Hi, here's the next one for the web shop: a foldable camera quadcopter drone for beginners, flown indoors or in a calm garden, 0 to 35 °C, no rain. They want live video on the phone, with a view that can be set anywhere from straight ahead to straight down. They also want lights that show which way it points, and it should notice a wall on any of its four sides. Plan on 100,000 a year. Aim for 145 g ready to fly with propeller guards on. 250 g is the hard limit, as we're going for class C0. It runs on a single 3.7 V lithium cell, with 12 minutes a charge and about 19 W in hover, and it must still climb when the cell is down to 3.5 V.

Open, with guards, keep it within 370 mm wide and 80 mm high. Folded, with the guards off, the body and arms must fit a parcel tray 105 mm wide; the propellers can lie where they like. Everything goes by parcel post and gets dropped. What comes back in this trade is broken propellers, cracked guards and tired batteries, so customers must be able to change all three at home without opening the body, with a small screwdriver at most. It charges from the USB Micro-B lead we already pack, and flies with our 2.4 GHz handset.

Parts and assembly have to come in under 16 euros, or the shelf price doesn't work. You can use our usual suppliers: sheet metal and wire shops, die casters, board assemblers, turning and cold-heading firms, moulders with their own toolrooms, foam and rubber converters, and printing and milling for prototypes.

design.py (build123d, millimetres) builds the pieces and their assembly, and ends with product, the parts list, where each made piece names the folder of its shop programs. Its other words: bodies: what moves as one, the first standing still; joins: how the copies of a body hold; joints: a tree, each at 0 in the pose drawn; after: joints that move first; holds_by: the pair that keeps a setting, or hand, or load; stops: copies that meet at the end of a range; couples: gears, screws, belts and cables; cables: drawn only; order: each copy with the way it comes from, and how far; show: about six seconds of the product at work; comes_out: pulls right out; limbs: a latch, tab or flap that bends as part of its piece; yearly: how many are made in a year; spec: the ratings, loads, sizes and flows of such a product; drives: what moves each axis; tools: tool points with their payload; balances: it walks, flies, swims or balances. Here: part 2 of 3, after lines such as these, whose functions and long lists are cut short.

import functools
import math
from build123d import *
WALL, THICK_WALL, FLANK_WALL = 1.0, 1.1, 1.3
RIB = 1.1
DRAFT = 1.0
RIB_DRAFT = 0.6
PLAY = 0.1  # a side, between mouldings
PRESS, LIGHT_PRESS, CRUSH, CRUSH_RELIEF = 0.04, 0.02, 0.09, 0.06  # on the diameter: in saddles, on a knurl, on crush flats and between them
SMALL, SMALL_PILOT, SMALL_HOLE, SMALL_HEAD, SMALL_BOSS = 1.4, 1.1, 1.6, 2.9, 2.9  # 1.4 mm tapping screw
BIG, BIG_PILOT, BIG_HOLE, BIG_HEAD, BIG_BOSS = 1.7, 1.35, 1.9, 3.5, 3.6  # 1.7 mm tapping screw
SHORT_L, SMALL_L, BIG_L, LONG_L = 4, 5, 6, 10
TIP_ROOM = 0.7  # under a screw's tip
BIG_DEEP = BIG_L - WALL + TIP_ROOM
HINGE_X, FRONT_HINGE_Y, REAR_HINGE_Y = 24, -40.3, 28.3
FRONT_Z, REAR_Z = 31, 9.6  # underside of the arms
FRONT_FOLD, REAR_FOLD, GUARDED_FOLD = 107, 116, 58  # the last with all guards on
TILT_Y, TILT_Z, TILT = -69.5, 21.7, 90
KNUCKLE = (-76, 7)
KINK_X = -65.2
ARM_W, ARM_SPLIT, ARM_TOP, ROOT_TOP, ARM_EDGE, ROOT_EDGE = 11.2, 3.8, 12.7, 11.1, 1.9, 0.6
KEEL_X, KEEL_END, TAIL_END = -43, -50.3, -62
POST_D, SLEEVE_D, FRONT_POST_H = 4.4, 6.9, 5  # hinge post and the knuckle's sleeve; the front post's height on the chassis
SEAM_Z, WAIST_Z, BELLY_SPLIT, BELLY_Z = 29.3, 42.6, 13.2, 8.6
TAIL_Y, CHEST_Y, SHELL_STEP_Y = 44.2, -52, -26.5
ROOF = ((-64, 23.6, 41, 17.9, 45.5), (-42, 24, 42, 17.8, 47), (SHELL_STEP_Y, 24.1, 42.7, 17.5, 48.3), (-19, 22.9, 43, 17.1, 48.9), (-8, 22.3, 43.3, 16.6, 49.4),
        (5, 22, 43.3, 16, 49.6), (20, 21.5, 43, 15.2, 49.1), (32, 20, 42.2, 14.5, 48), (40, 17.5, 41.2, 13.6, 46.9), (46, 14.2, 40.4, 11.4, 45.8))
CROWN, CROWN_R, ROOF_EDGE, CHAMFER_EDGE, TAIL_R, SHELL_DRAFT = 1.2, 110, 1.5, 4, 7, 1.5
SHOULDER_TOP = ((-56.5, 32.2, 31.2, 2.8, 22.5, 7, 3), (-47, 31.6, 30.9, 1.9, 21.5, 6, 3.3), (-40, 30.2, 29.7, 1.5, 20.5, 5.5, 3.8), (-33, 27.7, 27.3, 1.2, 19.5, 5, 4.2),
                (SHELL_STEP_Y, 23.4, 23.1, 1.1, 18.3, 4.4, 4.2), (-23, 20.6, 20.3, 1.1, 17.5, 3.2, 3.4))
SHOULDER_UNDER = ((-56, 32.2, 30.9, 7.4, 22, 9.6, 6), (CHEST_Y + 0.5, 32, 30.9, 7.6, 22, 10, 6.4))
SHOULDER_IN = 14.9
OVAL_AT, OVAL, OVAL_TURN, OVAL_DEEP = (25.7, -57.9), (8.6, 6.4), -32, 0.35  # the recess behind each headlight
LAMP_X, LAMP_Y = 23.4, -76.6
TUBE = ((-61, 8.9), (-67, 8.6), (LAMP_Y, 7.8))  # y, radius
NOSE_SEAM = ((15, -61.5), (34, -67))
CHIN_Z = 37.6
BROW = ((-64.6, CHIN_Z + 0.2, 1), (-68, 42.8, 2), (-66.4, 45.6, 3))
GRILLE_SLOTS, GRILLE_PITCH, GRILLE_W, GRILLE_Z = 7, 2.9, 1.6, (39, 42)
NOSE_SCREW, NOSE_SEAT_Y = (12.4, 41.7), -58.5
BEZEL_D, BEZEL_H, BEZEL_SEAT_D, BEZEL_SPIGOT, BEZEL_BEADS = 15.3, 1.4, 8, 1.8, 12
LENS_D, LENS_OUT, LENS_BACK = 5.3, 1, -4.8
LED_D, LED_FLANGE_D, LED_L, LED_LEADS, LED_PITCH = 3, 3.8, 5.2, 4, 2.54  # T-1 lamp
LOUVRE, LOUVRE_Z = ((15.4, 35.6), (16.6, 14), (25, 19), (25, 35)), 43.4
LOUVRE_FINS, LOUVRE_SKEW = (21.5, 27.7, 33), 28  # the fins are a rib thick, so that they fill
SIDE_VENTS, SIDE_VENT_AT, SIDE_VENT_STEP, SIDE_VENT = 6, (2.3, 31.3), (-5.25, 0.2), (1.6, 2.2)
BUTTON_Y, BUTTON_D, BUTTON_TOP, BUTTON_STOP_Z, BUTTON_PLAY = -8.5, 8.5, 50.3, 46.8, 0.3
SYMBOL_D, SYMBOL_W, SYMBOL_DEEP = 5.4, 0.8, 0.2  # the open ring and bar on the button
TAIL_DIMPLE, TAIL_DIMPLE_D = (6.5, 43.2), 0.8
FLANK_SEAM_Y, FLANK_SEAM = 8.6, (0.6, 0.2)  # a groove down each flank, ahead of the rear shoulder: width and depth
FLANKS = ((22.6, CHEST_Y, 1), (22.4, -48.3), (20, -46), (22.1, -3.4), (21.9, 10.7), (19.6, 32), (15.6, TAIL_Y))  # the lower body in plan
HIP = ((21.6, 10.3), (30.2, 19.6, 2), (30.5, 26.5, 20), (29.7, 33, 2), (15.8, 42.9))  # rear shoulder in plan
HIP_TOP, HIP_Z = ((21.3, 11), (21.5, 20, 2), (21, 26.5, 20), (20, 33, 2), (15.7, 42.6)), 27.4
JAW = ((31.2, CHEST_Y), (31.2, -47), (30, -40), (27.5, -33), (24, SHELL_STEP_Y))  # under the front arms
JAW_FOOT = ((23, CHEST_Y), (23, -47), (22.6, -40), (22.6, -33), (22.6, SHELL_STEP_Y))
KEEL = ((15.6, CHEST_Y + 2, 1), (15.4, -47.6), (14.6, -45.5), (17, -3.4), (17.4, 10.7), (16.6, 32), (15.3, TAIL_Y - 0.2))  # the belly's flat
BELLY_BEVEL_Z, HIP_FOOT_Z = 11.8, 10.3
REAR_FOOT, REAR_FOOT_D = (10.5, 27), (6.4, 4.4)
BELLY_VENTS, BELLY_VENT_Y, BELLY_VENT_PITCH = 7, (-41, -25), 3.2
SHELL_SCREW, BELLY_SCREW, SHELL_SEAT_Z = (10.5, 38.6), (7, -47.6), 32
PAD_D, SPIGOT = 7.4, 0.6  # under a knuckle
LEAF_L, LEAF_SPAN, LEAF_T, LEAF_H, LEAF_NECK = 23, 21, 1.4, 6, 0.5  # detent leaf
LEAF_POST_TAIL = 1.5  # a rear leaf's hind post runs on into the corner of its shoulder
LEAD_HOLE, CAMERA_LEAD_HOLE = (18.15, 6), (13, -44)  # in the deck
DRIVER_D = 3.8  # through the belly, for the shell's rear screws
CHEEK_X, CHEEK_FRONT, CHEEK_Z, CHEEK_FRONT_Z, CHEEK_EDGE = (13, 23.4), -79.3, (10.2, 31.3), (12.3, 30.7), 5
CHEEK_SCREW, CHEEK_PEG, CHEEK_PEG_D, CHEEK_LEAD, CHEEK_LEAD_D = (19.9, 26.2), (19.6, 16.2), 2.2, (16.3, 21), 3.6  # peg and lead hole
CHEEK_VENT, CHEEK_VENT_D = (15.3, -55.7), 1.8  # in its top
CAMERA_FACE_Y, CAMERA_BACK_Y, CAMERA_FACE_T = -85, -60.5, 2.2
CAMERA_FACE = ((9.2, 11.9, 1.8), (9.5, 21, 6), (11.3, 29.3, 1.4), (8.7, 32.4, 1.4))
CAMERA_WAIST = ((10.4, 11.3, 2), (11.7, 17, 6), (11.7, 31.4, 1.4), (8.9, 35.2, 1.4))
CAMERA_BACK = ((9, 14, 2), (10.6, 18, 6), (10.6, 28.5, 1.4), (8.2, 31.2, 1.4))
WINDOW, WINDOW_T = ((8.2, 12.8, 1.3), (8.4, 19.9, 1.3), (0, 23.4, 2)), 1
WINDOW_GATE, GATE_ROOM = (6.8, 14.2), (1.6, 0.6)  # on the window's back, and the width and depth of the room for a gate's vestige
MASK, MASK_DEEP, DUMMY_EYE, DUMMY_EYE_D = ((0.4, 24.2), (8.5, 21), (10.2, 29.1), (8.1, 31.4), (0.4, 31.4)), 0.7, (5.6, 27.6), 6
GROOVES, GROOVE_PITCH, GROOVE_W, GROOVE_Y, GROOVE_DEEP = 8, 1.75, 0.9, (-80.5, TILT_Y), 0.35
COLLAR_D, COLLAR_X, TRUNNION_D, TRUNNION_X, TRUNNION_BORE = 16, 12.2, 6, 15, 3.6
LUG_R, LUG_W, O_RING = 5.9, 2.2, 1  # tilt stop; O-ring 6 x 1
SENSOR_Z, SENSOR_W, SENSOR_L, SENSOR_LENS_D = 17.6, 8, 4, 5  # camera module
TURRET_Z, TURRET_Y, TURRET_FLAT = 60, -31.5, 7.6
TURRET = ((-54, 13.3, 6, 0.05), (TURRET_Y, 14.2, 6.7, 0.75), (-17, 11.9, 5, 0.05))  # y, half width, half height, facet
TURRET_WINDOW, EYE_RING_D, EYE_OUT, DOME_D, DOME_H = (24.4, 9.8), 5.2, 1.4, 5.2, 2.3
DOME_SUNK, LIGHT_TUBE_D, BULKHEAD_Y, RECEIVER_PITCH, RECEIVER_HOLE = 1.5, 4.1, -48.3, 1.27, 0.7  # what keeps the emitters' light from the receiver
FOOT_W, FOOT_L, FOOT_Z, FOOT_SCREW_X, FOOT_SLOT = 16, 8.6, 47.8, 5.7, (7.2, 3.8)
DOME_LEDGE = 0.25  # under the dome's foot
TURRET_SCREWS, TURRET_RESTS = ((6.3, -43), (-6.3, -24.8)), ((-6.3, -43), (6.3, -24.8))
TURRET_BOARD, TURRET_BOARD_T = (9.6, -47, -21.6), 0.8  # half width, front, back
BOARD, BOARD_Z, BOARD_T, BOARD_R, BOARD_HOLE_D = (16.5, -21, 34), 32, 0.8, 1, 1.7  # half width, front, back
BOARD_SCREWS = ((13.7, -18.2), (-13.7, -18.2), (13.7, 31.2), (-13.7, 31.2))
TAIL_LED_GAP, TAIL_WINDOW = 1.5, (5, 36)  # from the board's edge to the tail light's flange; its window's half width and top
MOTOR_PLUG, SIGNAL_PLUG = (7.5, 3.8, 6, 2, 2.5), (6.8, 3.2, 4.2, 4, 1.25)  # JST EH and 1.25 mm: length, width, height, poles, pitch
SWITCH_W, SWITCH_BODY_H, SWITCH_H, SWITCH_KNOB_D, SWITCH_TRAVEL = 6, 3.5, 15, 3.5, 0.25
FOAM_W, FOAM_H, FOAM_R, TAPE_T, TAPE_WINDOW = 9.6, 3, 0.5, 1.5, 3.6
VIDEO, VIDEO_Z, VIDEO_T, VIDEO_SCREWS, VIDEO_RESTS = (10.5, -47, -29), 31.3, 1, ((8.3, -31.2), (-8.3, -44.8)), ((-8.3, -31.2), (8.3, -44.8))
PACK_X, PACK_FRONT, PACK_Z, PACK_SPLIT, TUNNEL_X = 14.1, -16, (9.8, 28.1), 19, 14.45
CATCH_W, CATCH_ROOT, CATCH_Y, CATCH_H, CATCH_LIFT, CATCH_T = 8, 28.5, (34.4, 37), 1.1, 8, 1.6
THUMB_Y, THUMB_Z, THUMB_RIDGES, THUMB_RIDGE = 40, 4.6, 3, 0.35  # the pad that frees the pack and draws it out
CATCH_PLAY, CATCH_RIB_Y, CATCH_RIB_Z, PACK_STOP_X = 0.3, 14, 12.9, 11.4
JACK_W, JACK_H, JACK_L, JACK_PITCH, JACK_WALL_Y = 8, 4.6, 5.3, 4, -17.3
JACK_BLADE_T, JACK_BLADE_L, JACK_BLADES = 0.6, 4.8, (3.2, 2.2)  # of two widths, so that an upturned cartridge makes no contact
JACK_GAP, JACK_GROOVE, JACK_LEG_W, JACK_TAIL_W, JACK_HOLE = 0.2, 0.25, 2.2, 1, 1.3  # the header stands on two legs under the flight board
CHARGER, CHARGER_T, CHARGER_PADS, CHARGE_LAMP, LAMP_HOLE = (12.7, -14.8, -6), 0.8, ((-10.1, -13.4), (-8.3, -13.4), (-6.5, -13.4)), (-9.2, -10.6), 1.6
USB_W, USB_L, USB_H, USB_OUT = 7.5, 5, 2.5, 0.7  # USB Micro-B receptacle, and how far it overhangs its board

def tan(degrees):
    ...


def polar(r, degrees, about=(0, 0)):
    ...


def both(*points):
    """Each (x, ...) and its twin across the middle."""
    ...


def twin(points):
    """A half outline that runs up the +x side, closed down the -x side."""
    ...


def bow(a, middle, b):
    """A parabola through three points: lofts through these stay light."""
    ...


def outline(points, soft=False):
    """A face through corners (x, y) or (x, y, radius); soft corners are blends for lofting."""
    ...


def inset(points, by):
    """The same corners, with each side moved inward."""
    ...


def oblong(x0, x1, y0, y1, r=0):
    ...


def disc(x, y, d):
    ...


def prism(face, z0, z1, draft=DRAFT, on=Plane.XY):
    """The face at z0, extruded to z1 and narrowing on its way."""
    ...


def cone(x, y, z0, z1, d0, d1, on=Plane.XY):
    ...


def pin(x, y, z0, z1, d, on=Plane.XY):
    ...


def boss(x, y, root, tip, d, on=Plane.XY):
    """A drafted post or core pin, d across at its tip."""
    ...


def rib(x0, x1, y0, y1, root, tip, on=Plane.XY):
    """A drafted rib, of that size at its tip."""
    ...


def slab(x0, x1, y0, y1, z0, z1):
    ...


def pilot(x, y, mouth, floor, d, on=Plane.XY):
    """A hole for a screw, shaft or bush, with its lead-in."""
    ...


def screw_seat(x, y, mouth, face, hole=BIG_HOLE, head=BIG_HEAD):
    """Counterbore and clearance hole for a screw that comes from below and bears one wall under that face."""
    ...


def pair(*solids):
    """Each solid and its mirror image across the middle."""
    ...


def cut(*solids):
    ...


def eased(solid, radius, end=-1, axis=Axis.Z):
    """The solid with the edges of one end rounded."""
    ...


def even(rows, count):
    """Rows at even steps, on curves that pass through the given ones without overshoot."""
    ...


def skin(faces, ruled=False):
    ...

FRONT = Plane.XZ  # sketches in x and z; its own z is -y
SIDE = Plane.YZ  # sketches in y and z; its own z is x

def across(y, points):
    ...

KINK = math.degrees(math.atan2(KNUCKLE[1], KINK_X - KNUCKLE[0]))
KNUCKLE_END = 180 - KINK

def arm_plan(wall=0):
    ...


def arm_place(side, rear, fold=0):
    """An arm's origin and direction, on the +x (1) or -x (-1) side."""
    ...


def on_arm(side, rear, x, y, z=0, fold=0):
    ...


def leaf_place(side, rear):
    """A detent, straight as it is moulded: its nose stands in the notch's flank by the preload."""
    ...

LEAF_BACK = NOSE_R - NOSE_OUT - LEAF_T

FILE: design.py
def leaf_posts(rear):
    """The two posts of a detent, on the +x side. Each slot pinches the leaf in a short neck, and leaves its end free to swing."""
    at = leaf_place(1, rear)
    root, mouth, floor = (SEAM_Z - WALL / 2 - at.position.Z, *((0, LEAF_H) if rear else (LEAF_H, 0)))
    back, front, wide, neck, end = LEAF_BACK + CRUSH / 2, LEAF_BACK + LEAF_T - CRUSH / 2, LEAF_BACK + LEAF_T + 2 * PLAY, LEAF_SPAN / 2 + LEAF_NECK, LEAF_L / 2 + PLAY / 2
    slot = prism(outline([(back, -end), (wide, -end), (front, -neck), (front, neck), (wide, end), (back, end)]), floor, mouth, -RIB_DRAFT)
    spans = ((LEAF_SPAN / 2, end + RIB + LEAF_POST_TAIL * rear), (-end - RIB, -LEAF_SPAN / 2))
    return [at * rib(LEAF_BACK - RIB - 0.6 * rear, wide + RIB, *span, root, mouth).cut(slot) for span in spans]


# ---- Skin of the body
ROOF_ROWS = even(ROOF, 20)
DECK_Z = SEAM_Z - WALL
JAW_Z = FRONT_Z + ARM_SPLIT - PLAY
HIP_PAD_Z = REAR_Z + ARM_SPLIT - PLAY
FRONT_POST_Z = JAW_Z + FRONT_POST_H  # where the shell's short post meets the chassis's


def roof_body(wall=0):
    sections = []
    for y, rim, foot, half, top in ROOF_ROWS:
        base = SEAM_Z - 2 * wall
        corners = twin([(rim + 2 * wall * tan(SHELL_DRAFT), base), (rim - (foot - SEAM_Z) * tan(SHELL_DRAFT), foot, CHAMFER_EDGE), (half, top, ROOF_EDGE), (0, top + CROWN, CROWN_R)])
        sections.append(across(y, inset(corners, wall * (1 + 0.02 * max(y - 32, 0))) if wall else corners))
    tail = [(TAIL_Y + 0.1, SEAM_Z - 4), (TAIL_Y - 0.4, ROOF[-2][4] - 0.2, TAIL_R), (0, ROOF[-2][4] + 9), (-80, ROOF[-2][4] + 9), (-80, SEAM_Z - 4)]
    return skin(sections) & prism(outline(inset(tail, wall)), -40, 40, 0, SIDE)


def shoulder_section(y, points, wall, way):
    """Three curves from the waist over a shoulder (way 1) or under it (-1); a room reaches past the waist."""
    if wall:
        points = [p[:2] for p in inset([(points[0][0], -3), *points, (points[-1][0], -3)], 1.1 * wall)[1:-1]]
        points = [(x, max(h, 0.2 * k) if k else 0) for k, (x, h) in enumerate(points)]
    at = [Vector(x, y, WAIST_Z + way * h) for x, h in points]
    base = [(points[-1][0], -1), (points[0][0], -1)] if wall else [(points[-1][0], 0)]
    rest = [at[-1], *(Vector(x, y, WAIST_Z + way * h) for x, h in base), at[0]]
    return Wire([*(bow(*at[k:k + 3]) for k in (0, 2, 4)), *(Edge.make_line(a, b) for a, b in zip(rest, rest[1:]))])


def shoulder(rows, way, wall=0):
    """The front shoulder, whose facet runs out into the headlight's tube."""
    sections = []
    for y, out, crease_x, crease_h, ridge_x, ridge_h, inner_h in even(rows, 7) if len(rows) > 2 else rows:
        side = [(out, 0), (out - 0.32 * (out - crease_x), crease_h / 2), (crease_x, crease_h)]
        facet = [((crease_x + ridge_x) / 2, (crease_h + ridge_h) / 2 + 0.3), (ridge_x, ridge_h)]
        sections.append(shoulder_section(y, [*side, *facet, ((ridge_x + SHOULDER_IN) / 2, 0.6 * ridge_h + 0.4 * inner_h + 0.05), (SHOULDER_IN, inner_h)], wall, way))
    tube = [shoulder_section(y, [polar(r, turn, (LAMP_X, 0)) for turn in (0, 35, 70, 87, 104, 132, 160)], wall, way) for y, r in TUBE[:2]]
    return Solid.make_loft(sections).fuse(Solid.make_loft([sections[0], *tube], True))


def oval_recess():
    plan = Pos(*OVAL_AT) * Rot(0, 0, OVAL_TURN) * Face(Wire.make_ellipse(OVAL[0] / 2, OVAL[1] / 2))
    return prism(plan, WAIST_Z + 1, WAIST_Z + 12, 0).cut(Pos(0, 0, -OVAL_DEEP) * shoulder(SHOULDER_TOP, 1))


def nose_zone(gap=0):
    """All that lies ahead of the nose's seam."""
    return Pos(0, -gap) * prism(outline(twin([(NOSE_SEAM[1][0], -100), NOSE_SEAM[1], NOSE_SEAM[0]])), 0, 60, 0)


def louvre(wall=0):
    return prism(outline(inset(LOUVRE, -wall)), LOUVRE_Z - wall, LOUVRE_Z + 8, -3)


def side_vents(start=19.5, end=26):
    (y, z), (dy, dz), (w, h) = SIDE_VENT_AT, SIDE_VENT_STEP, SIDE_VENT
    return [prism(oblong(y + k * dy - w / 2, y + k * dy + w / 2, z + k * dz - h / 2, z + k * dz + h / 2, 0.3), start, end, 0, SIDE) for k in range(SIDE_VENTS)]


def foot_plan(more=0):
    return oblong(-FOOT_W / 2 - more, FOOT_W / 2 + more, TURRET_Y - FOOT_L / 2 - more, TURRET_Y + FOOT_L / 2 + more, max(0.5 + more, 0.3))


def foot_slot(z0, z1):
    return slab(-FOOT_SLOT[0] / 2, FOOT_SLOT[0] / 2, TURRET_Y - FOOT_SLOT[1] / 2, TURRET_Y + FOOT_SLOT[1] / 2, z0, z1)


def shell_body(wall=0):
    return roof_body(wall).fuse(*pair(shoulder(SHOULDER_TOP, 1, wall + OVAL_DEEP if wall else 0)))


def post_shank(y, root, tip):
    """What a knuckle turns on, with its lead-in. The knuckle's bore widens upward by its draft, and so does a post that hangs."""
    lead = tip + math.copysign(0.3, root - tip)
    thick = POST_D + 2 * (ROOT_TOP - ARM_SPLIT) * tan(RIB_DRAFT) * (root > tip)
    thin = thick - 2 * abs(root - lead) * tan(RIB_DRAFT)
    return boss(HINGE_X, y, root, lead, thin).fuse(cone(HINGE_X, y, lead, tip, thin, thin - 0.5))


def hinge_post(y, root, face, tip, deep, keeper=0):
    """A post that hangs from a shoulder; thrust lifts the knuckle against its gussets. A keeper reaches over the detent."""
    gussets = [Pos(HINGE_X, y) * Rot(0, 0, turn) * rib(-PAD_D / 2, PAD_D / 2, -RIB / 2, RIB / 2, root, face) for turn in (0, 90)]
    if keeper:
        gussets.append(Pos(HINGE_X, y) * rib(-PAD_D / 2 - keeper, 0, -RIB / 2, RIB / 2, root, leaf_place(1, False).position.Z + LEAF_H + PLAY))
    post = boss(HINGE_X, y, root, face, POST_D + 0.3).fuse(post_shank(y, face, tip), *gussets)
    return post.cut(pilot(HINGE_X, y, tip, tip + deep, BIG_PILOT))


def tail_dimples():
    (x, y), top = TAIL_DIMPLE, ROOF[-2][4]
    return [pin(x, y, top - 5, top + 5, TAIL_DIMPLE_D).cut(Pos(0, -SYMBOL_DEEP, -SYMBOL_DEEP) * roof_body())]


def tail_window():
    """A notch in the tail's rim, through which the tail light shines; the deck closes it from below."""
    half, top = TAIL_WINDOW
    return prism(outline(twin([(half + 0.2, SEAM_Z - 1), (half, top, 1)])), -TAIL_Y - 1, -TAIL_Y + 2, 0, FRONT)


def arm_room():
    return prism(outline([(SHELL_STEP_Y + 0.2, SEAM_Z - 1), (SHELL_STEP_Y - 0.2, WAIST_Z), (-90, WAIST_Z), (-90, SEAM_Z - 1)]), -50, 50, 0, SIDE)


def make_upper_shell():
    with BuildPart() as shell:
        # What stands inside is left out of the room
        post = hinge_post(FRONT_HINGE_Y, WAIST_Z + 7, FRONT_Z + ROOT_TOP + PLAY / 2, FRONT_POST_Z, LONG_L - WALL - FRONT_POST_H + TIP_ROOM, keeper=3.6)
        inside = [*pair(louvre(THICK_WALL), post), boss(0, BUTTON_Y, BUTTON_TOP + 1, BUTTON_STOP_Z, BUTTON_D + 0.4 + 2 * THICK_WALL), prism(foot_plan(PLAY + THICK_WALL), FOOT_Z - WALL, BUTTON_TOP, -DRAFT),
                  *[boss(x, y, BUTTON_TOP, SHELL_SEAT_Z, BIG_BOSS) for x, y in both(SHELL_SCREW)]]
        add(shell_body())
        cut(shell_body(THICK_WALL).cut(*inside))
        fins = [Pos(LOUVRE[0][0], y) * Rot(0, 0, LOUVRE_SKEW) * rib(-1, 12, -RIB / 2, RIB / 2, LOUVRE_Z - 1, LOUVRE_Z + 9) for y in LOUVRE_FINS[:2]]
        fins += [boss(LOUVRE[0][0] + 0.2, LOUVRE_FINS[2], LOUVRE_Z - 1, LOUVRE_Z + 9, 1.4)]
        turret_seat = [prism(foot_plan(PLAY), FOOT_Z, BUTTON_TOP, -DRAFT), foot_slot(FOOT_Z - 2, FOOT_Z), *[pin(x, y, FOOT_Z - 2, FOOT_Z, SMALL_HOLE) for x, y in both((FOOT_SCREW_X, TURRET_Y))]]
        cut(nose_zone(), arm_room(), *pair(louvre().cut(*fins), oval_recess(), *side_vents(), *tail_dimples()), tail_window(), *turret_seat, boss(0, BUTTON_Y, BUTTON_TOP + 1, BUTTON_STOP_Z - 1, BUTTON_D + 0.4),
            *[pilot(x, y, SHELL_SEAT_Z, SHELL_SEAT_Z + BIG_DEEP, BIG_PILOT) for x, y in both(SHELL_SCREW)])
        add(pair(post & slab(0, 40, -60, 0, 0, WAIST_Z)))
    return shell.part


def hip_notch():
    """The rear arm's sweep; its two ends are the stops."""
    half = ARM_W / 2 + 0.03
    root = lambda turn, along: polar(along, KNUCKLE_END + 180, polar(half, KNUCKLE_END + turn, KNUCKLE))
    opened = [on_arm(1, True, *p)[:2] for p in (root(90, 0), root(90, 22))]
    shut = [on_arm(1, True, *p, fold=REAR_FOLD)[:2] for p in ((KEEL_END, half), (KINK_X + half * tan(KINK / 2), half), root(-90, 0))]
    return prism(outline([*opened, (45, 20), shut[0], (*shut[1], 2), shut[2]]), REAR_Z + ARM_SPLIT - 1, REAR_Z + ROOT_TOP + 2 * PLAY)


def front_notch():
    """The open front arm stops on its edge."""
    corners = ((KNUCKLE[0] - 1, -ARM_W / 2), (KEEL_END, -ARM_W / 2), (KEEL_END, 20), (KNUCKLE[0] - 1, 20))
    return prism(outline([on_arm(1, False, x, y)[:2] for x, y in corners]), JAW_Z, WAIST_Z + 1, -0.5)


def front_stop():
    """A rib in the shoulder that follows the open arm's front flank, and spreads its push."""
    band = prism(arm_plan(-0.01 - FLANK_WALL) - arm_plan(-0.01), ARM_SPLIT - 2, ARM_SPLIT + 2.5, 0) & slab(KINK_X - 4.4, KINK_X + 3.6, -20, 0, 0, 20)
    over_shelf = Pos(0, -0.1, -0.5) * front_notch() & slab(HINGE_X + 2, JAW[0][0] - 0.8, CHEST_Y - 10, CHEST_Y, 0, WAIST_Z)
    return (arm_place(1, False) * band) & shoulder(SHOULDER_UNDER, -1, THICK_WALL / 2).fuse(over_shelf)


def battery_mouth():
    return prism(oblong(-TUNNEL_X, TUNNEL_X, TAIL_Y - 4, TAIL_Y + 2), BELLY_SPLIT, DECK_Z, RIB_DRAFT)


def hip(wall=0):
    low, high = (twin(points) for points in (HIP, HIP_TOP))
    low, high = inset(low, wall), inset(high, wall)
    top = skin([Pos(0, 0, z - wall) * outline(p) for z, p in ((HIP_Z, low), (SEAM_Z, high))], True)
    return prism(outline(low), HIP_Z - wall, BELLY_SPLIT - wall, -RIB_DRAFT if wall else RIB_DRAFT).fuse(top)


def chest_y(z):
    """The chest leans forward by its draft."""
    return CHEST_Y - (z - DECK_Z) * tan(RIB_DRAFT)


def jaw(wall=0):
    sections = []
    for points, z, less in ((JAW_FOOT, DECK_Z + wall, 0), (JAW, JAW_Z - 1.3 + 0.8 * wall, 0.05), (JAW, JAW_Z + wall, 0)):
        (x0, y0), (x1, y1) = points[-2:]
        side = [(points[0][0], chest_y(z)), *points[1:-1], (x1 + 2 * wall * (x1 - x0) / (y1 - y0), y1 + 2 * wall)]  # a room is open to the rear
        sections.append(Pos(0, 0, z) * outline(inset(twin([(x - less, y) for x, y in side]), 1.1 * wall)))
    return skin(sections, True)


def chest_plate(half, top):
    low, thick = JAW_Z - 2.2, 1.1 * WALL
    return prism(outline([(chest_y(low), low), (chest_y(low) + thick, low), (chest_y(top) + thick, top), (chest_y(top), top)]), -half, half, 0, SIDE)


def chin(wall=0):
    corners = [(CHEST_Y + 0.5 + wall, CHIN_Z + wall), (-68, CHIN_Z + wall), (-68, WAIST_Z + wall), (CHEST_Y + 0.5 + wall, WAIST_Z + wall)]
    return prism(outline(corners), -LAMP_X + 4, LAMP_X - 4, 0, SIDE)


def chest_holes(reach=0):
    """The holes along y: for the nose's screws, and for each cheek's screw, peg and lead."""
    start = -CHEST_Y + 0.5 + reach
    return [*[pin(x, z, -NOSE_SEAT_Y + 0.3 + reach, -NOSE_SEAT_Y - WALL - 0.4, SMALL_HOLE, FRONT) for x, z in both(NOSE_SCREW)],
            *[pin(x, z, start, -CHEST_Y - BIG_DEEP, BIG_PILOT, FRONT) for x, z in both(CHEEK_SCREW)],
            *[pin(x, z, start, -CHEST_Y - WALL - 0.6, d, FRONT) for at, d in ((CHEEK_PEG, CHEEK_PEG_D + PLAY), (CHEEK_LEAD, CHEEK_LEAD_D)) for x, z in both(at)]]


def deck_plan():
    rim = [(row[1], row[0]) for row in even(ROOF, 23) if SHELL_STEP_Y + 1 < row[0] < TAIL_Y - 1]
    return twin([(JAW_FOOT[-1][0] - 1, SHELL_STEP_Y - 2), (ROOF[2][1], SHELL_STEP_Y + 0.2), *rim, (FLANKS[-1][0], TAIL_Y)])


def chassis_ribs():
    """What stands on the deck and hangs under it."""
    under = SEAM_Z - WALL / 2
    pack_stop = rib(PACK_STOP_X, PACK_STOP_X + RIB, JACK_WALL_Y - 0.5, PACK_FRONT - (PACK_SPLIT - BELLY_SPLIT) * tan(RIB_DRAFT), under, BELLY_SPLIT)  # beside the tunnel's wall, it takes the pack's blow off the connector
    tunnel = pair(rib(TUNNEL_X, TUNNEL_X + RIB, JACK_WALL_Y - WALL, TAIL_Y - 0.5, under, BELLY_SPLIT), pack_stop,
                  rib(JACK_W / 2 + JACK_GROOVE, TUNNEL_X + 0.5, JACK_WALL_Y - RIB, JACK_WALL_Y, under, BELLY_SPLIT))
    folded_stop = arm_place(1, False, FRONT_FOLD) * Pos(*KNUCKLE) * Rot(0, 0, KNUCKLE_END + 180) * rib(7, 9.4, ARM_W / 2 + 0.03, ARM_W / 2 + 7.5, under - FRONT_Z, ARM_SPLIT + 3)
    screen = arm_place(1, True, REAR_FOLD) * Pos(KNUCKLE[0], -KNUCKLE[1]) * Rot(0, 0, KINK) * rib(4.8, 14, -ARM_W / 2 - 0.12 - RIB, -ARM_W / 2 - 0.12, under - REAR_Z, BELLY_SPLIT - REAR_Z)
    under_jaw = slab(0, 40, CHEST_Y, SHELL_STEP_Y, 0, JAW_Z - 0.5).cut(jaw(WALL / 2))
    under_chin = slab(0, 40, CHEST_Y - 5, CHEST_Y + 0.5, 0, CHIN_Z + WALL / 2).cut(shoulder(SHOULDER_UNDER, -1, THICK_WALL / 2))
    hinges = pair(hinge_post(REAR_HINGE_Y, SEAM_Z, REAR_Z + ROOT_TOP + PLAY / 2, HIP_PAD_Z - SPIGOT, BIG_DEEP) & hip(WALL / 2), screen & hip(WALL / 2),
                  *(post.cut(under_chin) for post in leaf_posts(False)), *(post & hip(WALL / 2) for post in leaf_posts(True)),
                  *(each.cut(under_jaw) for each in (boss(HINGE_X, FRONT_HINGE_Y, DECK_Z, JAW_Z, PAD_D), folded_stop)), post_shank(FRONT_HINGE_Y, JAW_Z, FRONT_POST_Z))
    shelf = Pos(0, 0, -1.1) * front_notch() & slab(HINGE_X + 2, JAW[0][0] - 0.2, CHEST_Y - 10, CHEST_Y + 0.5, 0, JAW_Z)
    chest = [chest_plate(SHOULDER_IN + 1.5, CHIN_Z + WALL), chest_plate(HINGE_X + 3, JAW_Z), *pair(shelf, front_stop()),
             rib(-SHOULDER_IN, SHOULDER_IN, NOSE_SEAT_Y, NOSE_SEAT_Y + WALL, CHIN_Z + WALL / 2, NOSE_SCREW[1] + 2),
             *pair(rib(CHEEK_SCREW[0] - 1.8, CHEEK_SCREW[0] + 1.6, CHEST_Y + 0.6, CHEST_Y + BIG_L + 0.7, under, CHEEK_SCREW[1] - 1.9))]
    bosses = [*[boss(x, y, under, SHELL_SEAT_Z, BIG_HEAD + 2 * RIB) for x, y in both(SHELL_SCREW)], *[boss(x, y, under, BELLY_SPLIT, BIG_BOSS) for x, y in both(BELLY_SCREW)],
              *[boss(x, y, under, z, SMALL_BOSS + 0.3) for screws, z in ((BOARD_SCREWS, BOARD_Z), (VIDEO_SCREWS, VIDEO_Z)) for x, y in screws],
              *[boss(x, y, under, VIDEO_Z, 2) for x, y in VIDEO_RESTS], boss(0, BUTTON_Y, under, BOARD_Z, 2)]
    shell_tabs = pair(*[rib(rim - THICK_WALL - 0.25 - RIB, rim - THICK_WALL - 0.25, y - 1, y + 1, under, SEAM_Z + 1.5) for y, rim, *_ in (ROOF[4], ROOF[6])])
    return [*tunnel, *hinges, *chest, *bosses, *shell_tabs]


def flank_seam():
    (x0, y0), (x1, y1), (width, deep) = *FLANKS[3:5], FLANK_SEAM
    x = x0 + (x1 - x0) * (FLANK_SEAM_Y - y0) / (y1 - y0) - deep
    groove = outline([(x, FLANK_SEAM_Y), (x + 2 * deep, FLANK_SEAM_Y - width), (x + 2 * deep, FLANK_SEAM_Y + width)])
    return prism(groove, DECK_Z, BELLY_SPLIT - 1, -RIB_DRAFT)

def make_chassis():
    """Deck, flanks, battery tunnel and the four shoulders."""
    with BuildPart() as chassis:
        add([prism(outline(twin(FLANKS)), DECK_Z, BELLY_SPLIT, RIB_DRAFT), prism(outline(deck_plan()), DECK_Z, SEAM_Z, 0), hip(), jaw(), chin(), *pair(shoulder(SHOULDER_UNDER, -1))])
        cut(prism(outline(inset(twin(FLANKS), FLANK_WALL)), DECK_Z, BELLY_SPLIT - 1, -RIB_DRAFT), hip(FLANK_WALL), jaw(WALL), chin(WALL), *pair(shoulder(SHOULDER_UNDER, -1, THICK_WALL)))
        cut(nose_zone(), *pair(front_notch(), hip_notch(), flank_seam()))
        add(chassis_ribs())
        # Battery mouth, screw holes, ways for the leads and for cooling air
        screws = [*[screw_seat(x, y, DECK_Z - 1, JAW_Z).fuse(boss(x, y, FRONT_POST_Z, JAW_Z, BIG_HOLE)) for x, y in both((HINGE_X, FRONT_HINGE_Y))],
                  *[screw_seat(x, y, DECK_Z - 1, SHELL_SEAT_Z) for x, y in both(SHELL_SCREW)], *[pilot(x, y, BELLY_SPLIT, BELLY_SPLIT + BIG_DEEP, BIG_PILOT) for x, y in both(BELLY_SCREW)],
                  *[pilot(x, y, z, DECK_Z - 0.01, SMALL_PILOT) for places, z in ((BOARD_SCREWS, BOARD_Z), (VIDEO_SCREWS, VIDEO_Z)) for x, y in places]]
        cut(battery_mouth(), *screws, *[prism(way, DECK_Z - 0.01, SEAM_Z + 0.01, 0) for way in deck_ways()], *chest_holes())
    return chassis.part


def deck_ways():
    """The rear motors' holes pass their plugs, and the battery header comes down through its window with the flight board."""
    holes = ((LEAD_HOLE, MOTOR_PLUG[1] / 2 + 0.15), (CAMERA_LEAD_HOLE, 1.6))
    leads = [oblong(x - half, x + half, y - MOTOR_PLUG[0] / 2 - 0.3, y + MOTOR_PLUG[0] / 2 + 0.3, 0.5) for at, half in holes for x, y in both(at)]
    header = oblong(-JACK_W / 2 - 1.4, JACK_W / 2 + 1.4, JACK_LEG_Y - 1, PACK_FRONT + JACK_BLADE_L + 0.4, 0.5)
    return [*leads, header, oblong(-5.5, 5.5, VIDEO[1] + 4, BOARD[1] - 3, 1), oblong(-10, 10, -3, 30, 2)]


def belly_body(wall=0):
    rim = inset(twin(FLANKS), (DECK_Z - BELLY_SPLIT) * tan(RIB_DRAFT))
    rows = ((twin(KEEL), BELLY_Z + wall, 0.6 * wall), (rim, BELLY_BEVEL_Z + 0.6 * wall, 0.05 + wall), (rim, BELLY_SPLIT + wall, wall))
    hips = inset(twin(HIP), (HIP_Z - BELLY_SPLIT) * tan(RIB_DRAFT))
    jaws = ((hips, HIP_FOOT_Z + wall, 1.6 + 0.5 * wall), (hips, BELLY_SPLIT - 1.1 + 0.5 * wall, 0.05 + wall), (hips, BELLY_SPLIT + wall, wall))
    return Solid.fuse(*(skin([Pos(0, 0, z) * outline(inset(points, by)) for points, z, by in each], True) for each in (rows, jaws)))


def battery_way():
    return prism(oblong(-TUNNEL_X + 0.15, TUNNEL_X - 0.15, HIP[0][1], TAIL_Y + 2), BELLY_Z + WALL, BELLY_SPLIT + 1, -DRAFT)


def make_belly():
    floor, half = BELLY_Z + WALL, CATCH_W / 2
    with BuildPart() as belly:
        add([belly_body(), *[eased(cone(x, y, floor, 0, *REAR_FOOT_D), 0.8, 0) for x, y in both(REAR_FOOT)]])
        # Two pins keep each rear detent in its slots
        leaf = leaf_place(1, True).position
        keepers = [(x, leaf.Y + end * (LEAF_L / 2 - 0.5)) for (x,) in both((leaf.X + LEAF_BACK + LEAF_T / 2,)) for end in (1, -1)]
        cut(belly_body(WALL).cut(*[boss(x, y, BELLY_Z, leaf.Z - 2 * PLAY, 1.6) for x, y in keepers]), battery_way())
        add([boss(x, y, BELLY_SPLIT - 0.5, leaf.Z - 2 * PLAY, 1.6) for x, y in keepers])
        # Rails and guides for the battery, pads and bosses
        add([*pair(slab(half + 1.5, half + 2.5, PACK_FRONT, TAIL_Y - 1.5, floor - 0.2, PACK_Z[0] - 0.05), rib(TUNNEL_X - 0.15, TUNNEL_X + RIB - 0.15, PACK_FRONT, HIP[0][1] - 2, floor - 0.2, BELLY_SPLIT - 0.1)),
             *[boss(x, y, HIP_FOOT_Z + WALL / 2, HIP_PAD_Z, PAD_D) for x, y in both((HINGE_X, REAR_HINGE_Y))],
             *[boss(x, y, floor - 0.2, BELLY_SPLIT, BIG_HEAD + 2 * RIB) for x, y in both(BELLY_SCREW)]])
        catch = [slab(-half - 0.3, half + 0.3, CATCH_Y[0] - 0.5, CATCH_Y[1] + CATCH_PLAY, 0, floor + 0.1), slab(-half - 0.5, half + 0.5, THUMB_Y - 0.5, TAIL_Y + 1, 0, floor + 0.1)]
        screws = [*[screw_seat(x, y, BELLY_Z, HIP_PAD_Z - SPIGOT).fuse(pin(x, y, HIP_PAD_Z - SPIGOT, HIP_PAD_Z + 1, POST_D + PLAY)) for x, y in both((HINGE_X, REAR_HINGE_Y))],
                  *[screw_seat(x, y, BELLY_Z - 1, BELLY_SPLIT) for x, y in both(BELLY_SCREW)]]
        vents = [prism(oblong(x - 0.75, x + 0.75, *BELLY_VENT_Y, 0.75), BELLY_Z - 0.1, floor + 0.1, 0) for x in ((k - (BELLY_VENTS - 1) / 2) * BELLY_VENT_PITCH for k in range(BELLY_VENTS))]
        drivers = [pin(x, y, BELLY_Z - 0.1, floor + 0.1, DRIVER_D) for x, y in both(SHELL_SCREW)]
        cut(*catch, *screws, *vents, *drivers, *[cone(x, y, floor + 0.05, WALL, *(d - 2 * WALL for d in REAR_FOOT_D)) for x, y in both(REAR_FOOT)])
    return belly.part


def nose_body(wall=0):
    (y0, r0), (y1, r1), (y2, r2) = TUBE
    back = y0 + 1 + wall
    side = [Vector(LAMP_X + r - wall, y, WAIST_Z) for y, r in ((back, r0 + 0.03), (y1, r1), (y2 + wall, r2 + 0.1 * wall))]
    axis = [Vector(LAMP_X, y, WAIST_Z) for y in (y2 + wall, back)]
    rim = Wire([Edge.make_three_point_arc(*side), Edge.make_line(side[2], axis[0]), Edge.make_line(*axis), Edge.make_line(axis[1], side[0])])
    tube = Solid.revolve(Face(rim), 360, Axis(axis[0], (0, 1, 0)))
    brow = prism(outline(inset([(back + 2 * wall, CHIN_Z - 0.05), *BROW, (back + 2 * wall, ROOF[0][4] + 1.3 + 0.4 * wall)], wall)), -LAMP_X, LAMP_X, 0, SIDE)
    return brow.fuse(*pair(tube))


def make_nose():
    """Both headlight tubes and the brow between them, with its grille."""
    with BuildPart() as nose:
        add(nose_body())
        fillet([e for e in nose.edges() if SHOULDER_IN - 1 < abs(e.center().X) < LAMP_X - 4 and e.center().Y < TUBE[0][0] + 0.5 and e.geom_type != GeomType.CIRCLE], 3)
        add(nose_zone(2 * PLAY), mode=Mode.INTERSECT)
        cut(nose_body(WALL))
        brow = prism(outline(inset([(NOSE_SEAT_Y + 2, CHIN_Z), *BROW, (NOSE_SEAT_Y + 2, ROOF[0][4])], WALL / 2)), -LAMP_X, LAMP_X, 0, SIDE)
        add([(boss(x, z, -BROW[1][0], -NOSE_SEAT_Y, SMALL_BOSS, FRONT) & brow).cut(pilot(x, z, -NOSE_SEAT_Y, -NOSE_SEAT_Y + SMALL_L + TIP_ROOM, SMALL_PILOT, FRONT)) for x, z in both(NOSE_SCREW)])
        cut(*[pilot(x, WAIST_Z, -LAMP_Y, -LAMP_Y - 2, BEZEL_SEAT_D + PLAY, FRONT) for x in (LAMP_X, -LAMP_X)])
        with GridLocations(GRILLE_PITCH, 0, GRILLE_SLOTS, 1):
            cut(prism(oblong(-GRILLE_W / 2, GRILLE_W / 2, *GRILLE_Z), -BROW[0][0] - 1.5, -BROW[1][0] + 1, 0, FRONT))
    return nose.part


def make_bezel():
    r, bore, seat = BEZEL_D / 2, (LENS_D + PLAY) / 2, BEZEL_SEAT_D / 2
    section = [(bore, -BEZEL_SPIGOT), (seat - 0.3, -BEZEL_SPIGOT), (seat, 0.3 - BEZEL_SPIGOT), (seat, 0), (r, 0), (r - 0.05, BEZEL_H - 0.4, 0.3),
               (r - 0.8, BEZEL_H - 0.35), (r - 0.9, BEZEL_H, 0.2), (r - 1.7, BEZEL_H, 0.3), (bore + 1.4, 0.3), (bore, 0.3)]
    with BuildPart() as bezel:
        revolve(FRONT * outline(section), Axis.Z)
        with PolarLocations(bore + 0.75, BEZEL_BEADS):
            add(cone(0, 0, 0.2, 0.65, 1, 0.7))
    return bezel.part


def make_lens():
    """A clear cup over the LED; its flange lies behind the bezel."""
    with BuildPart() as lens:
        add([eased(pin(0, 0, -BEZEL_SPIGOT, LENS_OUT, LENS_D), 0.8), pin(0, 0, -BEZEL_SPIGOT - WALL, -BEZEL_SPIGOT, LENS_D + 1.6), pin(0, 0, -BEZEL_SPIGOT, LENS_BACK, LENS_D)])
        cut(pilot(0, 0, LENS_BACK, LENS_BACK + LED_L - 0.7, LED_D + PLAY))
    return lens.part


def make_led():
    with BuildPart() as led:
        add([pin(0, 0, 0, 1, LED_FLANGE_D), eased(pin(0, 0, 1, LED_L, LED_D), LED_D / 2 - 0.1)])
        add([slab(x - 0.25, x + 0.25, -0.25, 0.25, -LED_LEADS, 0) for x in (LED_PITCH / 2, -LED_PITCH / 2)])
    return led.part


SWITCH_TOP = BOARD_Z + BOARD_T + SWITCH_H


def make_button():
    """A cap whose four ribs grip the switch's plunger; its flange stays clear of the shell, and keeps it from coming off."""
    flange, reach = BUTTON_STOP_Z - BUTTON_PLAY, (BUTTON_D - WALL) / 2
    with BuildPart() as button:
        add([eased(boss(0, 0, flange, BUTTON_TOP, BUTTON_D), 0.4), pin(0, 0, flange - WALL, flange, BUTTON_D + 2)])
        cut(boss(0, 0, flange - WALL, BUTTON_TOP - 1.2, BUTTON_D - 2 * WALL))
        with BuildSketch(Plane.XY.offset(BUTTON_TOP)):
            Circle(SYMBOL_D / 2)
            Circle(SYMBOL_D / 2 - SYMBOL_W, mode=Mode.SUBTRACT)
            with Locations((0, -SYMBOL_D / 2)):
                Rectangle(3.5 * SYMBOL_W, SYMBOL_D, mode=Mode.SUBTRACT)
            with Locations((0, -SYMBOL_D / 5)):
                SlotOverall(0.6 * SYMBOL_D, SYMBOL_W, 90)
        extrude(amount=-SYMBOL_DEEP, mode=Mode.SUBTRACT)
        add([Rot(0, 0, turn) * rib(-reach, reach, -RIB / 2, RIB / 2, BUTTON_TOP - 1, flange - WALL) for turn in (0, 90)])
        cut(pilot(0, 0, flange - WALL, SWITCH_TOP, SWITCH_KNOB_D - CRUSH))
    return button.part


# ---- Camera
def cheek_body(wall=0):
    back = CHEST_Y + wall
    r = (CHEEK_FRONT_Z[1] - CHEEK_FRONT_Z[0]) / 2 - 0.1
    side = inset([(back + wall, CHEEK_Z[0]), (CHEEK_FRONT, CHEEK_FRONT_Z[0], r), (CHEEK_FRONT, CHEEK_FRONT_Z[1], r), (back + wall, CHEEK_Z[1])], wall)
    body = prism(outline(side), CHEEK_X[0] + wall, CHEEK_X[1] - wall, 0, SIDE)
    flanks = body.faces().sort_by(Axis.X)
    body = body.draft([flanks[-1], flanks[0]] if wall else [flanks[-1]], FRONT.offset(-CHEST_Y), 0.7)
    return body.fillet(CHEEK_EDGE - wall, body.faces().sort_by(Axis.X)[-1].edges().sort_by(Axis.Y)[:-1])


def cheek_openings(start=CHEEK_X[0] - 1):
    """The trunnion's bearing, and the arc slot whose ends stop the tilt."""
    end = CHEEK_X[0] + THICK_WALL + 0.5
    arc = (disc(TILT_Y, TILT_Z, 2 * LUG_R + LUG_W + 1.1) - disc(TILT_Y, TILT_Z, 2 * LUG_R - LUG_W - 0.4)) & oblong(TILT_Y - LUG_W - 0.02, 0, 0, TILT_Z + 0.02)
    return [pin(TILT_Y, TILT_Z, start, end, TRUNNION_D + 2 * PLAY, SIDE), prism(arc.face(), start, end, 0, SIDE)]


def cheek_vent():
    return pin(*CHEEK_VENT, CHEEK_Z[1] - 2 * THICK_WALL, CHEEK_Z[1], CHEEK_VENT_D)


@functools.cache
def make_left_cheek():
    with BuildPart() as cheek:
        tube = boss(*CHEEK_SCREW, -CHEEK_FRONT, -CHEST_Y, BIG_HEAD + 2 * RIB, FRONT)
        web = rib(CHEEK_PEG[0] - 1.3, CHEEK_X[1], CHEEK_PEG[1] - 1.3, CHEEK_PEG[1] + 1.3, -CHEST_Y + 30, -CHEST_Y, FRONT)
        corner = rib(CHEEK_SCREW[0] - 1.5, CHEEK_X[1], CHEEK_SCREW[1], CHEEK_Z[1], -CHEEK_FRONT, -CHEST_Y, FRONT)
        add(cheek_body().cut(cheek_body(THICK_WALL).cut(tube, web, corner)))
        add(boss(*CHEEK_PEG, -CHEST_Y, -CHEST_Y - 2, CHEEK_PEG_D - 0.05, FRONT))
        cut(boss(*CHEEK_SCREW, -CHEEK_FRONT + 1, -CHEST_Y + WALL, BIG_HEAD - 0.15, FRONT), pin(*CHEEK_SCREW, -CHEST_Y - 1, -CHEST_Y + 2, BIG_HOLE, FRONT))
        cut(*cheek_openings(), cheek_vent())
    return cheek.part


def make_right_cheek():
    with BuildPart() as cheek:
        add(make_left_cheek().mirror(Plane.YZ))
    return cheek.part


def trunnion_bore():
    return pin(TILT_Y, TILT_Z, -TRUNNION_X - 2, TRUNNION_X + 2, TRUNNION_BORE, SIDE)


def camera_half(rows, thick, ribs):
    """A camera shell from the tilt axis to its end, with its halves of the collars and hollow trunnions."""
    way = math.copysign(1, rows[-1][0] - TILT_Y)
    room = [(TILT_Y, rows[0][1]), *rows[1:-1], (rows[-1][0] - way * thick, rows[-1][1])]
    collar = pin(TILT_Y, TILT_Z, -COLLAR_X - 1, COLLAR_X + 1, COLLAR_D, SIDE) & prism(oblong(-COLLAR_X, COLLAR_X, 0, 40), -TILT_Y, -TILT_Y - way * 10, RIB_DRAFT, FRONT)
    trunnion = pin(TILT_Y, TILT_Z, -TRUNNION_X, TRUNNION_X, TRUNNION_D, SIDE)
    trunnion = trunnion.chamfer(0.3, None, trunnion.edges().filter_by(GeomType.CIRCLE)) & slab(-20, 20, TILT_Y, TILT_Y + way * 5, 0, 40)
    outer = eased(skin([across(y, twin(p)) for y, p in rows], True), 0.5, -1 if way > 0 else 0, Axis.Y)
    roofed = lambda points: [*points[:-1], (points[-1][0], points[-1][1] - GROOVE_DEEP, points[-1][2])]  # thicker under the grooves
    return outer.fuse(collar, trunnion).cut(skin([across(y, inset(twin(roofed(p)), THICK_WALL)) for y, p in room], True).cut(*ribs), trunnion_bore())


def camera_top(y):
    return CAMERA_FACE[-1][1] + (CAMERA_WAIST[-1][1] - CAMERA_FACE[-1][1]) * (y - CAMERA_FACE_Y) / (TILT_Y - CAMERA_FACE_Y)


def camera_grooves(rise=1):
    (y0, y1), half = GROOVE_Y, GROOVE_W / 2
    side = outline([(y0, camera_top(y0) - GROOVE_DEEP), (y1, camera_top(y1) - GROOVE_DEEP), (y1, camera_top(y1) + rise), (y0, camera_top(y1) + rise)])
    return [prism(side, x - half, x + half, 0, SIDE) for x in ((k - (GROOVES - 1) / 2) * GROOVE_PITCH for k in range(GROOVES))]


SENSOR_Y = CAMERA_FACE_Y + CAMERA_FACE_T


def make_camera_front():
    face = -CAMERA_FACE_Y
    with BuildPart() as front:
        seat = pair(rib(SENSOR_W / 2 + 0.08, SENSOR_W / 2 + 0.08 + WALL, SENSOR_Z - 3, SENSOR_Z + 3, -CAMERA_FACE_Y, -SENSOR_Y - 3, FRONT))  # for the module
        add(camera_half(((TILT_Y, CAMERA_WAIST), (CAMERA_FACE_Y, CAMERA_FACE)), CAMERA_FACE_T, seat))
        add(pair(slab(COLLAR_X - 0.5, TRUNNION_X - 0.7, TILT_Y - LUG_W, TILT_Y, TILT_Z - LUG_R - LUG_W / 2, TILT_Z - LUG_R + LUG_W / 2)))
        cut(*camera_grooves(), prism(outline(inset(twin(WINDOW), -0.05)), face, face - WINDOW_T, 0, FRONT), pin(0, SENSOR_Z, face, face - 3, SENSOR_LENS_D + 0.2, FRONT))
        cut(pin(*WINDOW_GATE, face, face - WINDOW_T - GATE_ROOM[1], GATE_ROOM[0], FRONT))
        # Two dummy lenses in their mask
        cut(*pair(prism(outline(MASK), face, face - MASK_DEEP, 10, FRONT)))
        ring = cone(*DUMMY_EYE, face - MASK_DEEP, face - 0.1, DUMMY_EYE_D, DUMMY_EYE_D - 0.4, FRONT).cut(cone(*DUMMY_EYE, face, face - 0.6, DUMMY_EYE_D - 1.4, DUMMY_EYE_D - 2.2, FRONT))
        add(pair(ring.fuse(cone(*DUMMY_EYE, face - 0.6, face - 0.25, 2.6, 1.6, FRONT))))
    return front.part


def make_camera_back():
    # Four ribs whose tips enter the front
    low, high = CAMERA_WAIST[0][1] + THICK_WALL + 0.1, CAMERA_WAIST[-1][1] - THICK_WALL - 0.45
    spans = ((low - 2, low + 1.2, low, low + 1.2), (high - 1.2, high + 2, high - 1.2, high))
    with BuildPart() as back:
        rows = ((TILT_Y, CAMERA_WAIST), (TILT_Y + 4, inset(twin(CAMERA_WAIST), 0.12)[:4]), (CAMERA_BACK_Y, CAMERA_BACK))
        add(camera_half(rows, THICK_WALL, pair(*[rib(4, 5.2, z0, z1, -CAMERA_BACK_Y, -TILT_Y, FRONT) for z0, z1, *_ in spans])))
        add(pair(*[slab(4, 5.2, TILT_Y - 1, TILT_Y, z0, z1) for *_, z0, z1 in spans]))
    return back.part


def make_camera_window():
    with BuildPart() as window:
        extrude(across(CAMERA_FACE_Y, twin(WINDOW)), WINDOW_T, dir=(0, 1, 0))
    return window.part


def make_camera_module():
    """It looks along its z."""
    with BuildPart() as module:
        add([slab(-SENSOR_W / 2, SENSOR_W / 2, -SENSOR_W / 2, SENSOR_W / 2, -SENSOR_L, 0), pin(0, 0, 0, 1, SENSOR_LENS_D)])
        cut(cone(0, 0, 1, 0.5, 3.4, 1.6))
    return module.part


def make_tilt_ring():
    with BuildPart() as ring:
        Torus((TRUNNION_D + O_RING) / 2, O_RING / 2)
    return ring.part


# ---- Turret
TURRET_FRONT, TURRET_BACK = TURRET[0][0], TURRET[-1][0]
TURRET_TOP = TURRET_Z + TURRET[1][2]
TURRET_BOARD_Z = TURRET_Z - 0.25 - TURRET_BOARD_T  # the emitters' leads lie on it
DOME_Z = TURRET_TOP - DOME_SUNK
RECEIVER_Z = TURRET_TOP + DOME_H - WALL - 2 * PLAY - LED_L
RECEIVER_PINS = [(k * RECEIVER_PITCH, TURRET_Y) for k in (-1, 0, 1)]


def turret_body(way, wall=0):
    sections = []
    for y, half, high, facet in TURRET:
        half, high, knee = half - wall, high - wall, TURRET_FLAT + 0.3 + 1.4 * facet - 0.4 * wall
        side = [(half, 0), (knee + 0.7 * (half - knee), 0.7 * (high - facet)), (knee, high - facet), (TURRET_FLAT - 0.4 * wall, high)]
        at = [Vector(x, y, TURRET_Z + way * h) for x, h in twin(side)]
        sections.append(Wire([Edge.make_three_point_arc(*at[:3]), *(Edge.make_line(a, b) for a, b in zip(at[2:5], at[3:6])), Edge.make_three_point_arc(*at[5:]), Edge.make_line(at[7], at[0])]))
    ends = prism(oblong(-20, 20, TURRET_FRONT + 0.05 + wall, TURRET_BACK - 0.05 - wall), TURRET_Z, TURRET_Z + way * 10)
    return Solid.make_loft(sections, True) & ends


def window_plan(more=0):
    w, h = (v / 2 + more for v in TURRET_WINDOW)
    return oblong(-w, w, TURRET_Z - h, TURRET_Z + h, h)


def turret_eyes(d, more=0):
    reach = TURRET[1][1] + EYE_OUT + more
    return [pin(TURRET_Y, TURRET_Z, -reach, reach, d, SIDE), pin(0, TURRET_Z, -TURRET_BACK - EYE_OUT - more, -TURRET_BACK + 3, d, FRONT)]


def turret_openings():
    return [*turret_eyes(LED_D + PLAY, 1), prism(window_plan(0.05), -TURRET_FRONT + 1, -TURRET_FRONT - 1.5, 0, FRONT)]


def turret_half(way):
    """Half of the turret's shell, with its halves of the three eyes and of the window's opening."""
    rings = [eye & slab(-20, 20, -60, 0, TURRET_Z, TURRET_Z + way * 5) for eye in turret_eyes(EYE_RING_D)]
    return turret_body(way).fuse(*rings).cut(*turret_openings())


def bulkhead(way):
    """Half of the wall round the front emitter, which keeps the window's reflection ahead of it."""
    wall = rib(-20, 20, BULKHEAD_Y - RIB, BULKHEAD_Y, TURRET_Z + way * 10, TURRET_Z)
    return wall.cut(pin(0, TURRET_Z, -BULKHEAD_Y - 1, -BULKHEAD_Y + 2, LED_D + PLAY, FRONT))


def make_turret_top():
    """An opaque tube runs from the dome's seat down on to the board, so that the receiver sees only what comes through the dome."""
    seat = TURRET_BOARD_Z + TURRET_BOARD_T
    posts = [*((x, y, SMALL_BOSS) for x, y in TURRET_SCREWS), (0, TURRET_Y, LIGHT_TUBE_D + 2 * WALL)]
    collar = boss(0, TURRET_Y, TURRET_TOP, DOME_Z - WALL, DOME_D + PLAY + 2 * WALL)
    with BuildPart() as top:
        add(turret_half(1).cut(turret_body(1, WALL).cut(*[boss(x, y, TURRET_TOP, seat, d) for x, y, d in posts], collar, bulkhead(1))))
        add([boss(x, y, TURRET_Z + LED_D, seat, d) for x, y, d in posts])
        cut(*[pilot(x, y, seat, seat + 3.9, SMALL_PILOT) for x, y in TURRET_SCREWS])
        cut(boss(0, TURRET_Y, DOME_Z, seat, LIGHT_TUBE_D), pin(0, TURRET_Y, DOME_Z, TURRET_TOP + 1, DOME_D + PLAY))
        cut(boss(0, TURRET_Y, DOME_Z, DOME_Z - GATE_ROOM[1], DOME_D - 2 * DOME_LEDGE))  # room for the dome's gate, however it is turned
    return top.part


def make_turret_base():
    floor = FOOT_Z + WALL
    posts = [boss(x, y, FOOT_Z, TURRET_BOARD_Z, d) for places, d in ((TURRET_SCREWS, SMALL_HEAD + 2 * RIB), (TURRET_RESTS, 2)) for x, y in places]
    with BuildPart() as base:
        add([turret_half(-1), prism(foot_plan(), FOOT_Z, TURRET_Z - 5.5, -DRAFT)])
        cut(turret_body(-1, WALL).cut(*posts, bulkhead(-1)), prism(foot_plan(-WALL), floor, TURRET_Z - 4, -DRAFT), foot_slot(FOOT_Z, floor))
        for x, y in both((FOOT_SCREW_X, TURRET_Y)):
            add(boss(x, y, floor - 0.2, FOOT_Z + SMALL_L, SMALL_BOSS + 0.2))
            cut(pilot(x, y, FOOT_Z, FOOT_Z + SMALL_L, SMALL_PILOT))
        cut(*[screw_seat(x, y, FOOT_Z, TURRET_BOARD_Z, SMALL_HOLE, SMALL_HEAD) for x, y in TURRET_SCREWS])
    return base.part


def make_turret_window():
    face = -TURRET_FRONT - 0.15
    with BuildPart() as window:
        add(eased(prism(window_plan(), face - 1.2, face, 0, FRONT), 0.2, 0, Axis.Y))
        cut(cone(0, TURRET_Z, face, face - 0.25, EYE_RING_D, EYE_RING_D - 0.4, FRONT))
        add(cone(0, TURRET_Z, face - 0.25, face - 0.05, 3.4, 2, FRONT))
    return window.part


def make_dome():
    """A thimble over the receiver's head."""
    high = DOME_SUNK + DOME_H
    with BuildPart() as dome:
        for d, top, mode in ((DOME_D, high, Mode.ADD), (LED_D + 2 * PLAY, high - WALL, Mode.SUBTRACT)):
            with BuildSketch(FRONT):
                with BuildLine():
                    RadiusArc((0, top), (d / 2, top - d / 2), d / 2)
                    Polyline((d / 2, top - d / 2), (d / 2, 0), (0, 0), (0, top))
                make_face()
            revolve(axis=Axis.Z, mode=mode)
    return dome.part


def make_receiver():
    """In the case of a 3 mm lamp, on three leads."""
    with BuildPart() as receiver:
        add([pin(0, 0, 0, 1, LED_FLANGE_D), pin(0, 0, 1, LED_L - LED_D / 2, LED_D), Pos(0, 0, LED_L - LED_D / 2) * Solid.make_sphere(LED_D / 2, angle1=0)])
        add([pin(x, 0, TURRET_BOARD_Z - 0.5 - RECEIVER_Z, 0, RECEIVER_HOLE - 0.2) for x, _ in RECEIVER_PINS])
    return receiver.part


# ---- Boards, plugs and battery
JACK_LEG_Y = JACK_WALL_Y - RIB - JACK_GROOVE - JACK_BLADE_T / 2
POWER_PADS = both((JACK_PITCH / 2, JACK_LEG_Y))  # plus, minus
USB_Z = PACK_SPLIT - JACK_H / 2 - USB_H
CHARGER_Z = USB_Z - CHARGER_T


def board_shape(size, thick, screws=(), leads=(), lead_d=0):
    half, front, back = size
    with BuildPart() as board:
        with BuildSketch():
            add(oblong(-half, half, front, back, BOARD_R))
            for places, d in ((screws, BOARD_HOLE_D), (leads, lead_d)):
                for x, y in places:
                    add(disc(x, y, d), mode=Mode.SUBTRACT)
        extrude(amount=thick)
    return board.part


def make_flight_board():
    return board_shape(BOARD, BOARD_T, BOARD_SCREWS, POWER_PADS, JACK_HOLE)


def make_turret_board():
    return board_shape(TURRET_BOARD, TURRET_BOARD_T, TURRET_SCREWS, RECEIVER_PINS, RECEIVER_HOLE)


def make_charge_board():
    return board_shape(CHARGER, CHARGER_T)


def make_usb_socket():
    """USB Micro-B: the mouth, 6.9 x 1.85, is on y = 0."""
    mouth = twin([(2.7, 0.3), (3.45, 1.05), (3.45, 2.15)])
    with BuildPart() as socket:
        add(prism(oblong(-USB_W / 2, USB_W / 2, 0, USB_H, 0.3), 0, -USB_L, 0, FRONT))
        cut(prism(outline(mouth), 0, -3.5, 0, FRONT).cut(slab(-2.5, 2.5, 0.8, USB_L, 1.25, 1.85)))
    return socket.part


def make_video_module():
    y = (VIDEO[1] + VIDEO[2]) / 2
    with BuildPart() as module:
        add([board_shape(VIDEO, VIDEO_T, VIDEO_SCREWS), slab(-6, 5, y - 5, y + 4.5, VIDEO_T, VIDEO_T + 1.8), slab(6.5, 10, y - 4, y + 4, VIDEO_T, VIDEO_T + 2)])  # shield can, camera socket
    return module.part


def socket_shape(kind):
    length, width, high, *_ = kind
    with BuildPart() as socket:
        add(slab(-length / 2, length / 2, -width / 2, width / 2, 0, high))
        cut(slab(0.5 - length / 2, length / 2 - 0.5, 0.5 - width / 2, width / 2 - 0.5, 1, high), slab(-0.6, 0.6, 0, width, 2, high))
    return socket.part


def plug_shape(kind):
    length, width, high, *_ = kind
    with BuildPart() as plug:
        add([slab(0.48 - length / 2, length / 2 - 0.48, 0.48 - width / 2, width / 2 - 0.48, 1, high), slab(-0.55, 0.55, 0, width / 2, 2.2, high)])  # with its key
        add(slab(-length / 2, length / 2, -width / 2, width / 2, high, high + 1))
    return plug.part


def make_motor_socket():
    return socket_shape(MOTOR_PLUG)


def make_motor_plug():
    return plug_shape(MOTOR_PLUG)


def make_signal_socket():
    return socket_shape(SIGNAL_PLUG)


def make_signal_plug():
    return plug_shape(SIGNAL_PLUG)


def make_switch_body():
    with BuildPart() as body:
        add(slab(-SWITCH_W / 2, SWITCH_W / 2, -SWITCH_W / 2, SWITCH_W / 2, 0, SWITCH_BODY_H))
        add(pair(*[slab(SWITCH_W / 2, SWITCH_W / 2 + 1.3, y - 0.35, y + 0.35, 0, 0.3) for y in (2.25, -2.25)]))
        cut(pin(0, 0, SWITCH_BODY_H - 0.8 - SWITCH_TRAVEL, SWITCH_BODY_H, SWITCH_KNOB_D + 0.1))
    return body.part


def make_switch_knob():
    with BuildPart() as knob:
        add(pin(0, 0, SWITCH_BODY_H - 0.8, SWITCH_H, SWITCH_KNOB_D))
    return knob.part


def make_foam_tape():
    """A frame of double-sided tape, higher than the barometer, whose port stays free in the window."""
    with BuildPart() as tape:
        with BuildSketch():
            RectangleRounded(FOAM_W, FOAM_W, FOAM_R)
            RectangleRounded(TAPE_WINDOW, TAPE_WINDOW, FOAM_R, mode=Mode.SUBTRACT)
        extrude(amount=TAPE_T)
    return tape.part


def make_foam():
    """Open-cell and without adhesive: it lets the air's pressure through, and keeps light and draughts out."""
    with BuildPart() as foam:
        extrude(oblong(-FOAM_W / 2, FOAM_W / 2, -FOAM_W / 2, FOAM_W / 2, FOAM_R), FOAM_H, dir=(0, 0, 1))
    return foam.part


def pack_plan(wall=0):
    return oblong(wall - PACK_X, PACK_X - wall, PACK_FRONT + wall, TAIL_Y - wall, 1.5 - wall)


def jack_notch():
    """For the blade socket and the USB socket under it."""
    return slab(-JACK_W / 2, JACK_W / 2, PACK_FRONT - 1, PACK_FRONT + 2, USB_Z, PACK_SPLIT + JACK_H / 2)


def latch_notch():
    return rib(-CATCH_W / 2 - 1, CATCH_W / 2 + 1, TAIL_Y - 2.5, TAIL_Y + 1, PACK_SPLIT + 1, PACK_Z[0] + WALL)


def pack_half(end):
    way = math.copysign(1, end - PACK_SPLIT)
    shell = eased(prism(pack_plan(), PACK_SPLIT, end, RIB_DRAFT), 0.6, -1 if way > 0 else 0).cut(prism(pack_plan(WALL), PACK_SPLIT, end - way * WALL, RIB_DRAFT))
    return shell.cut(jack_notch())
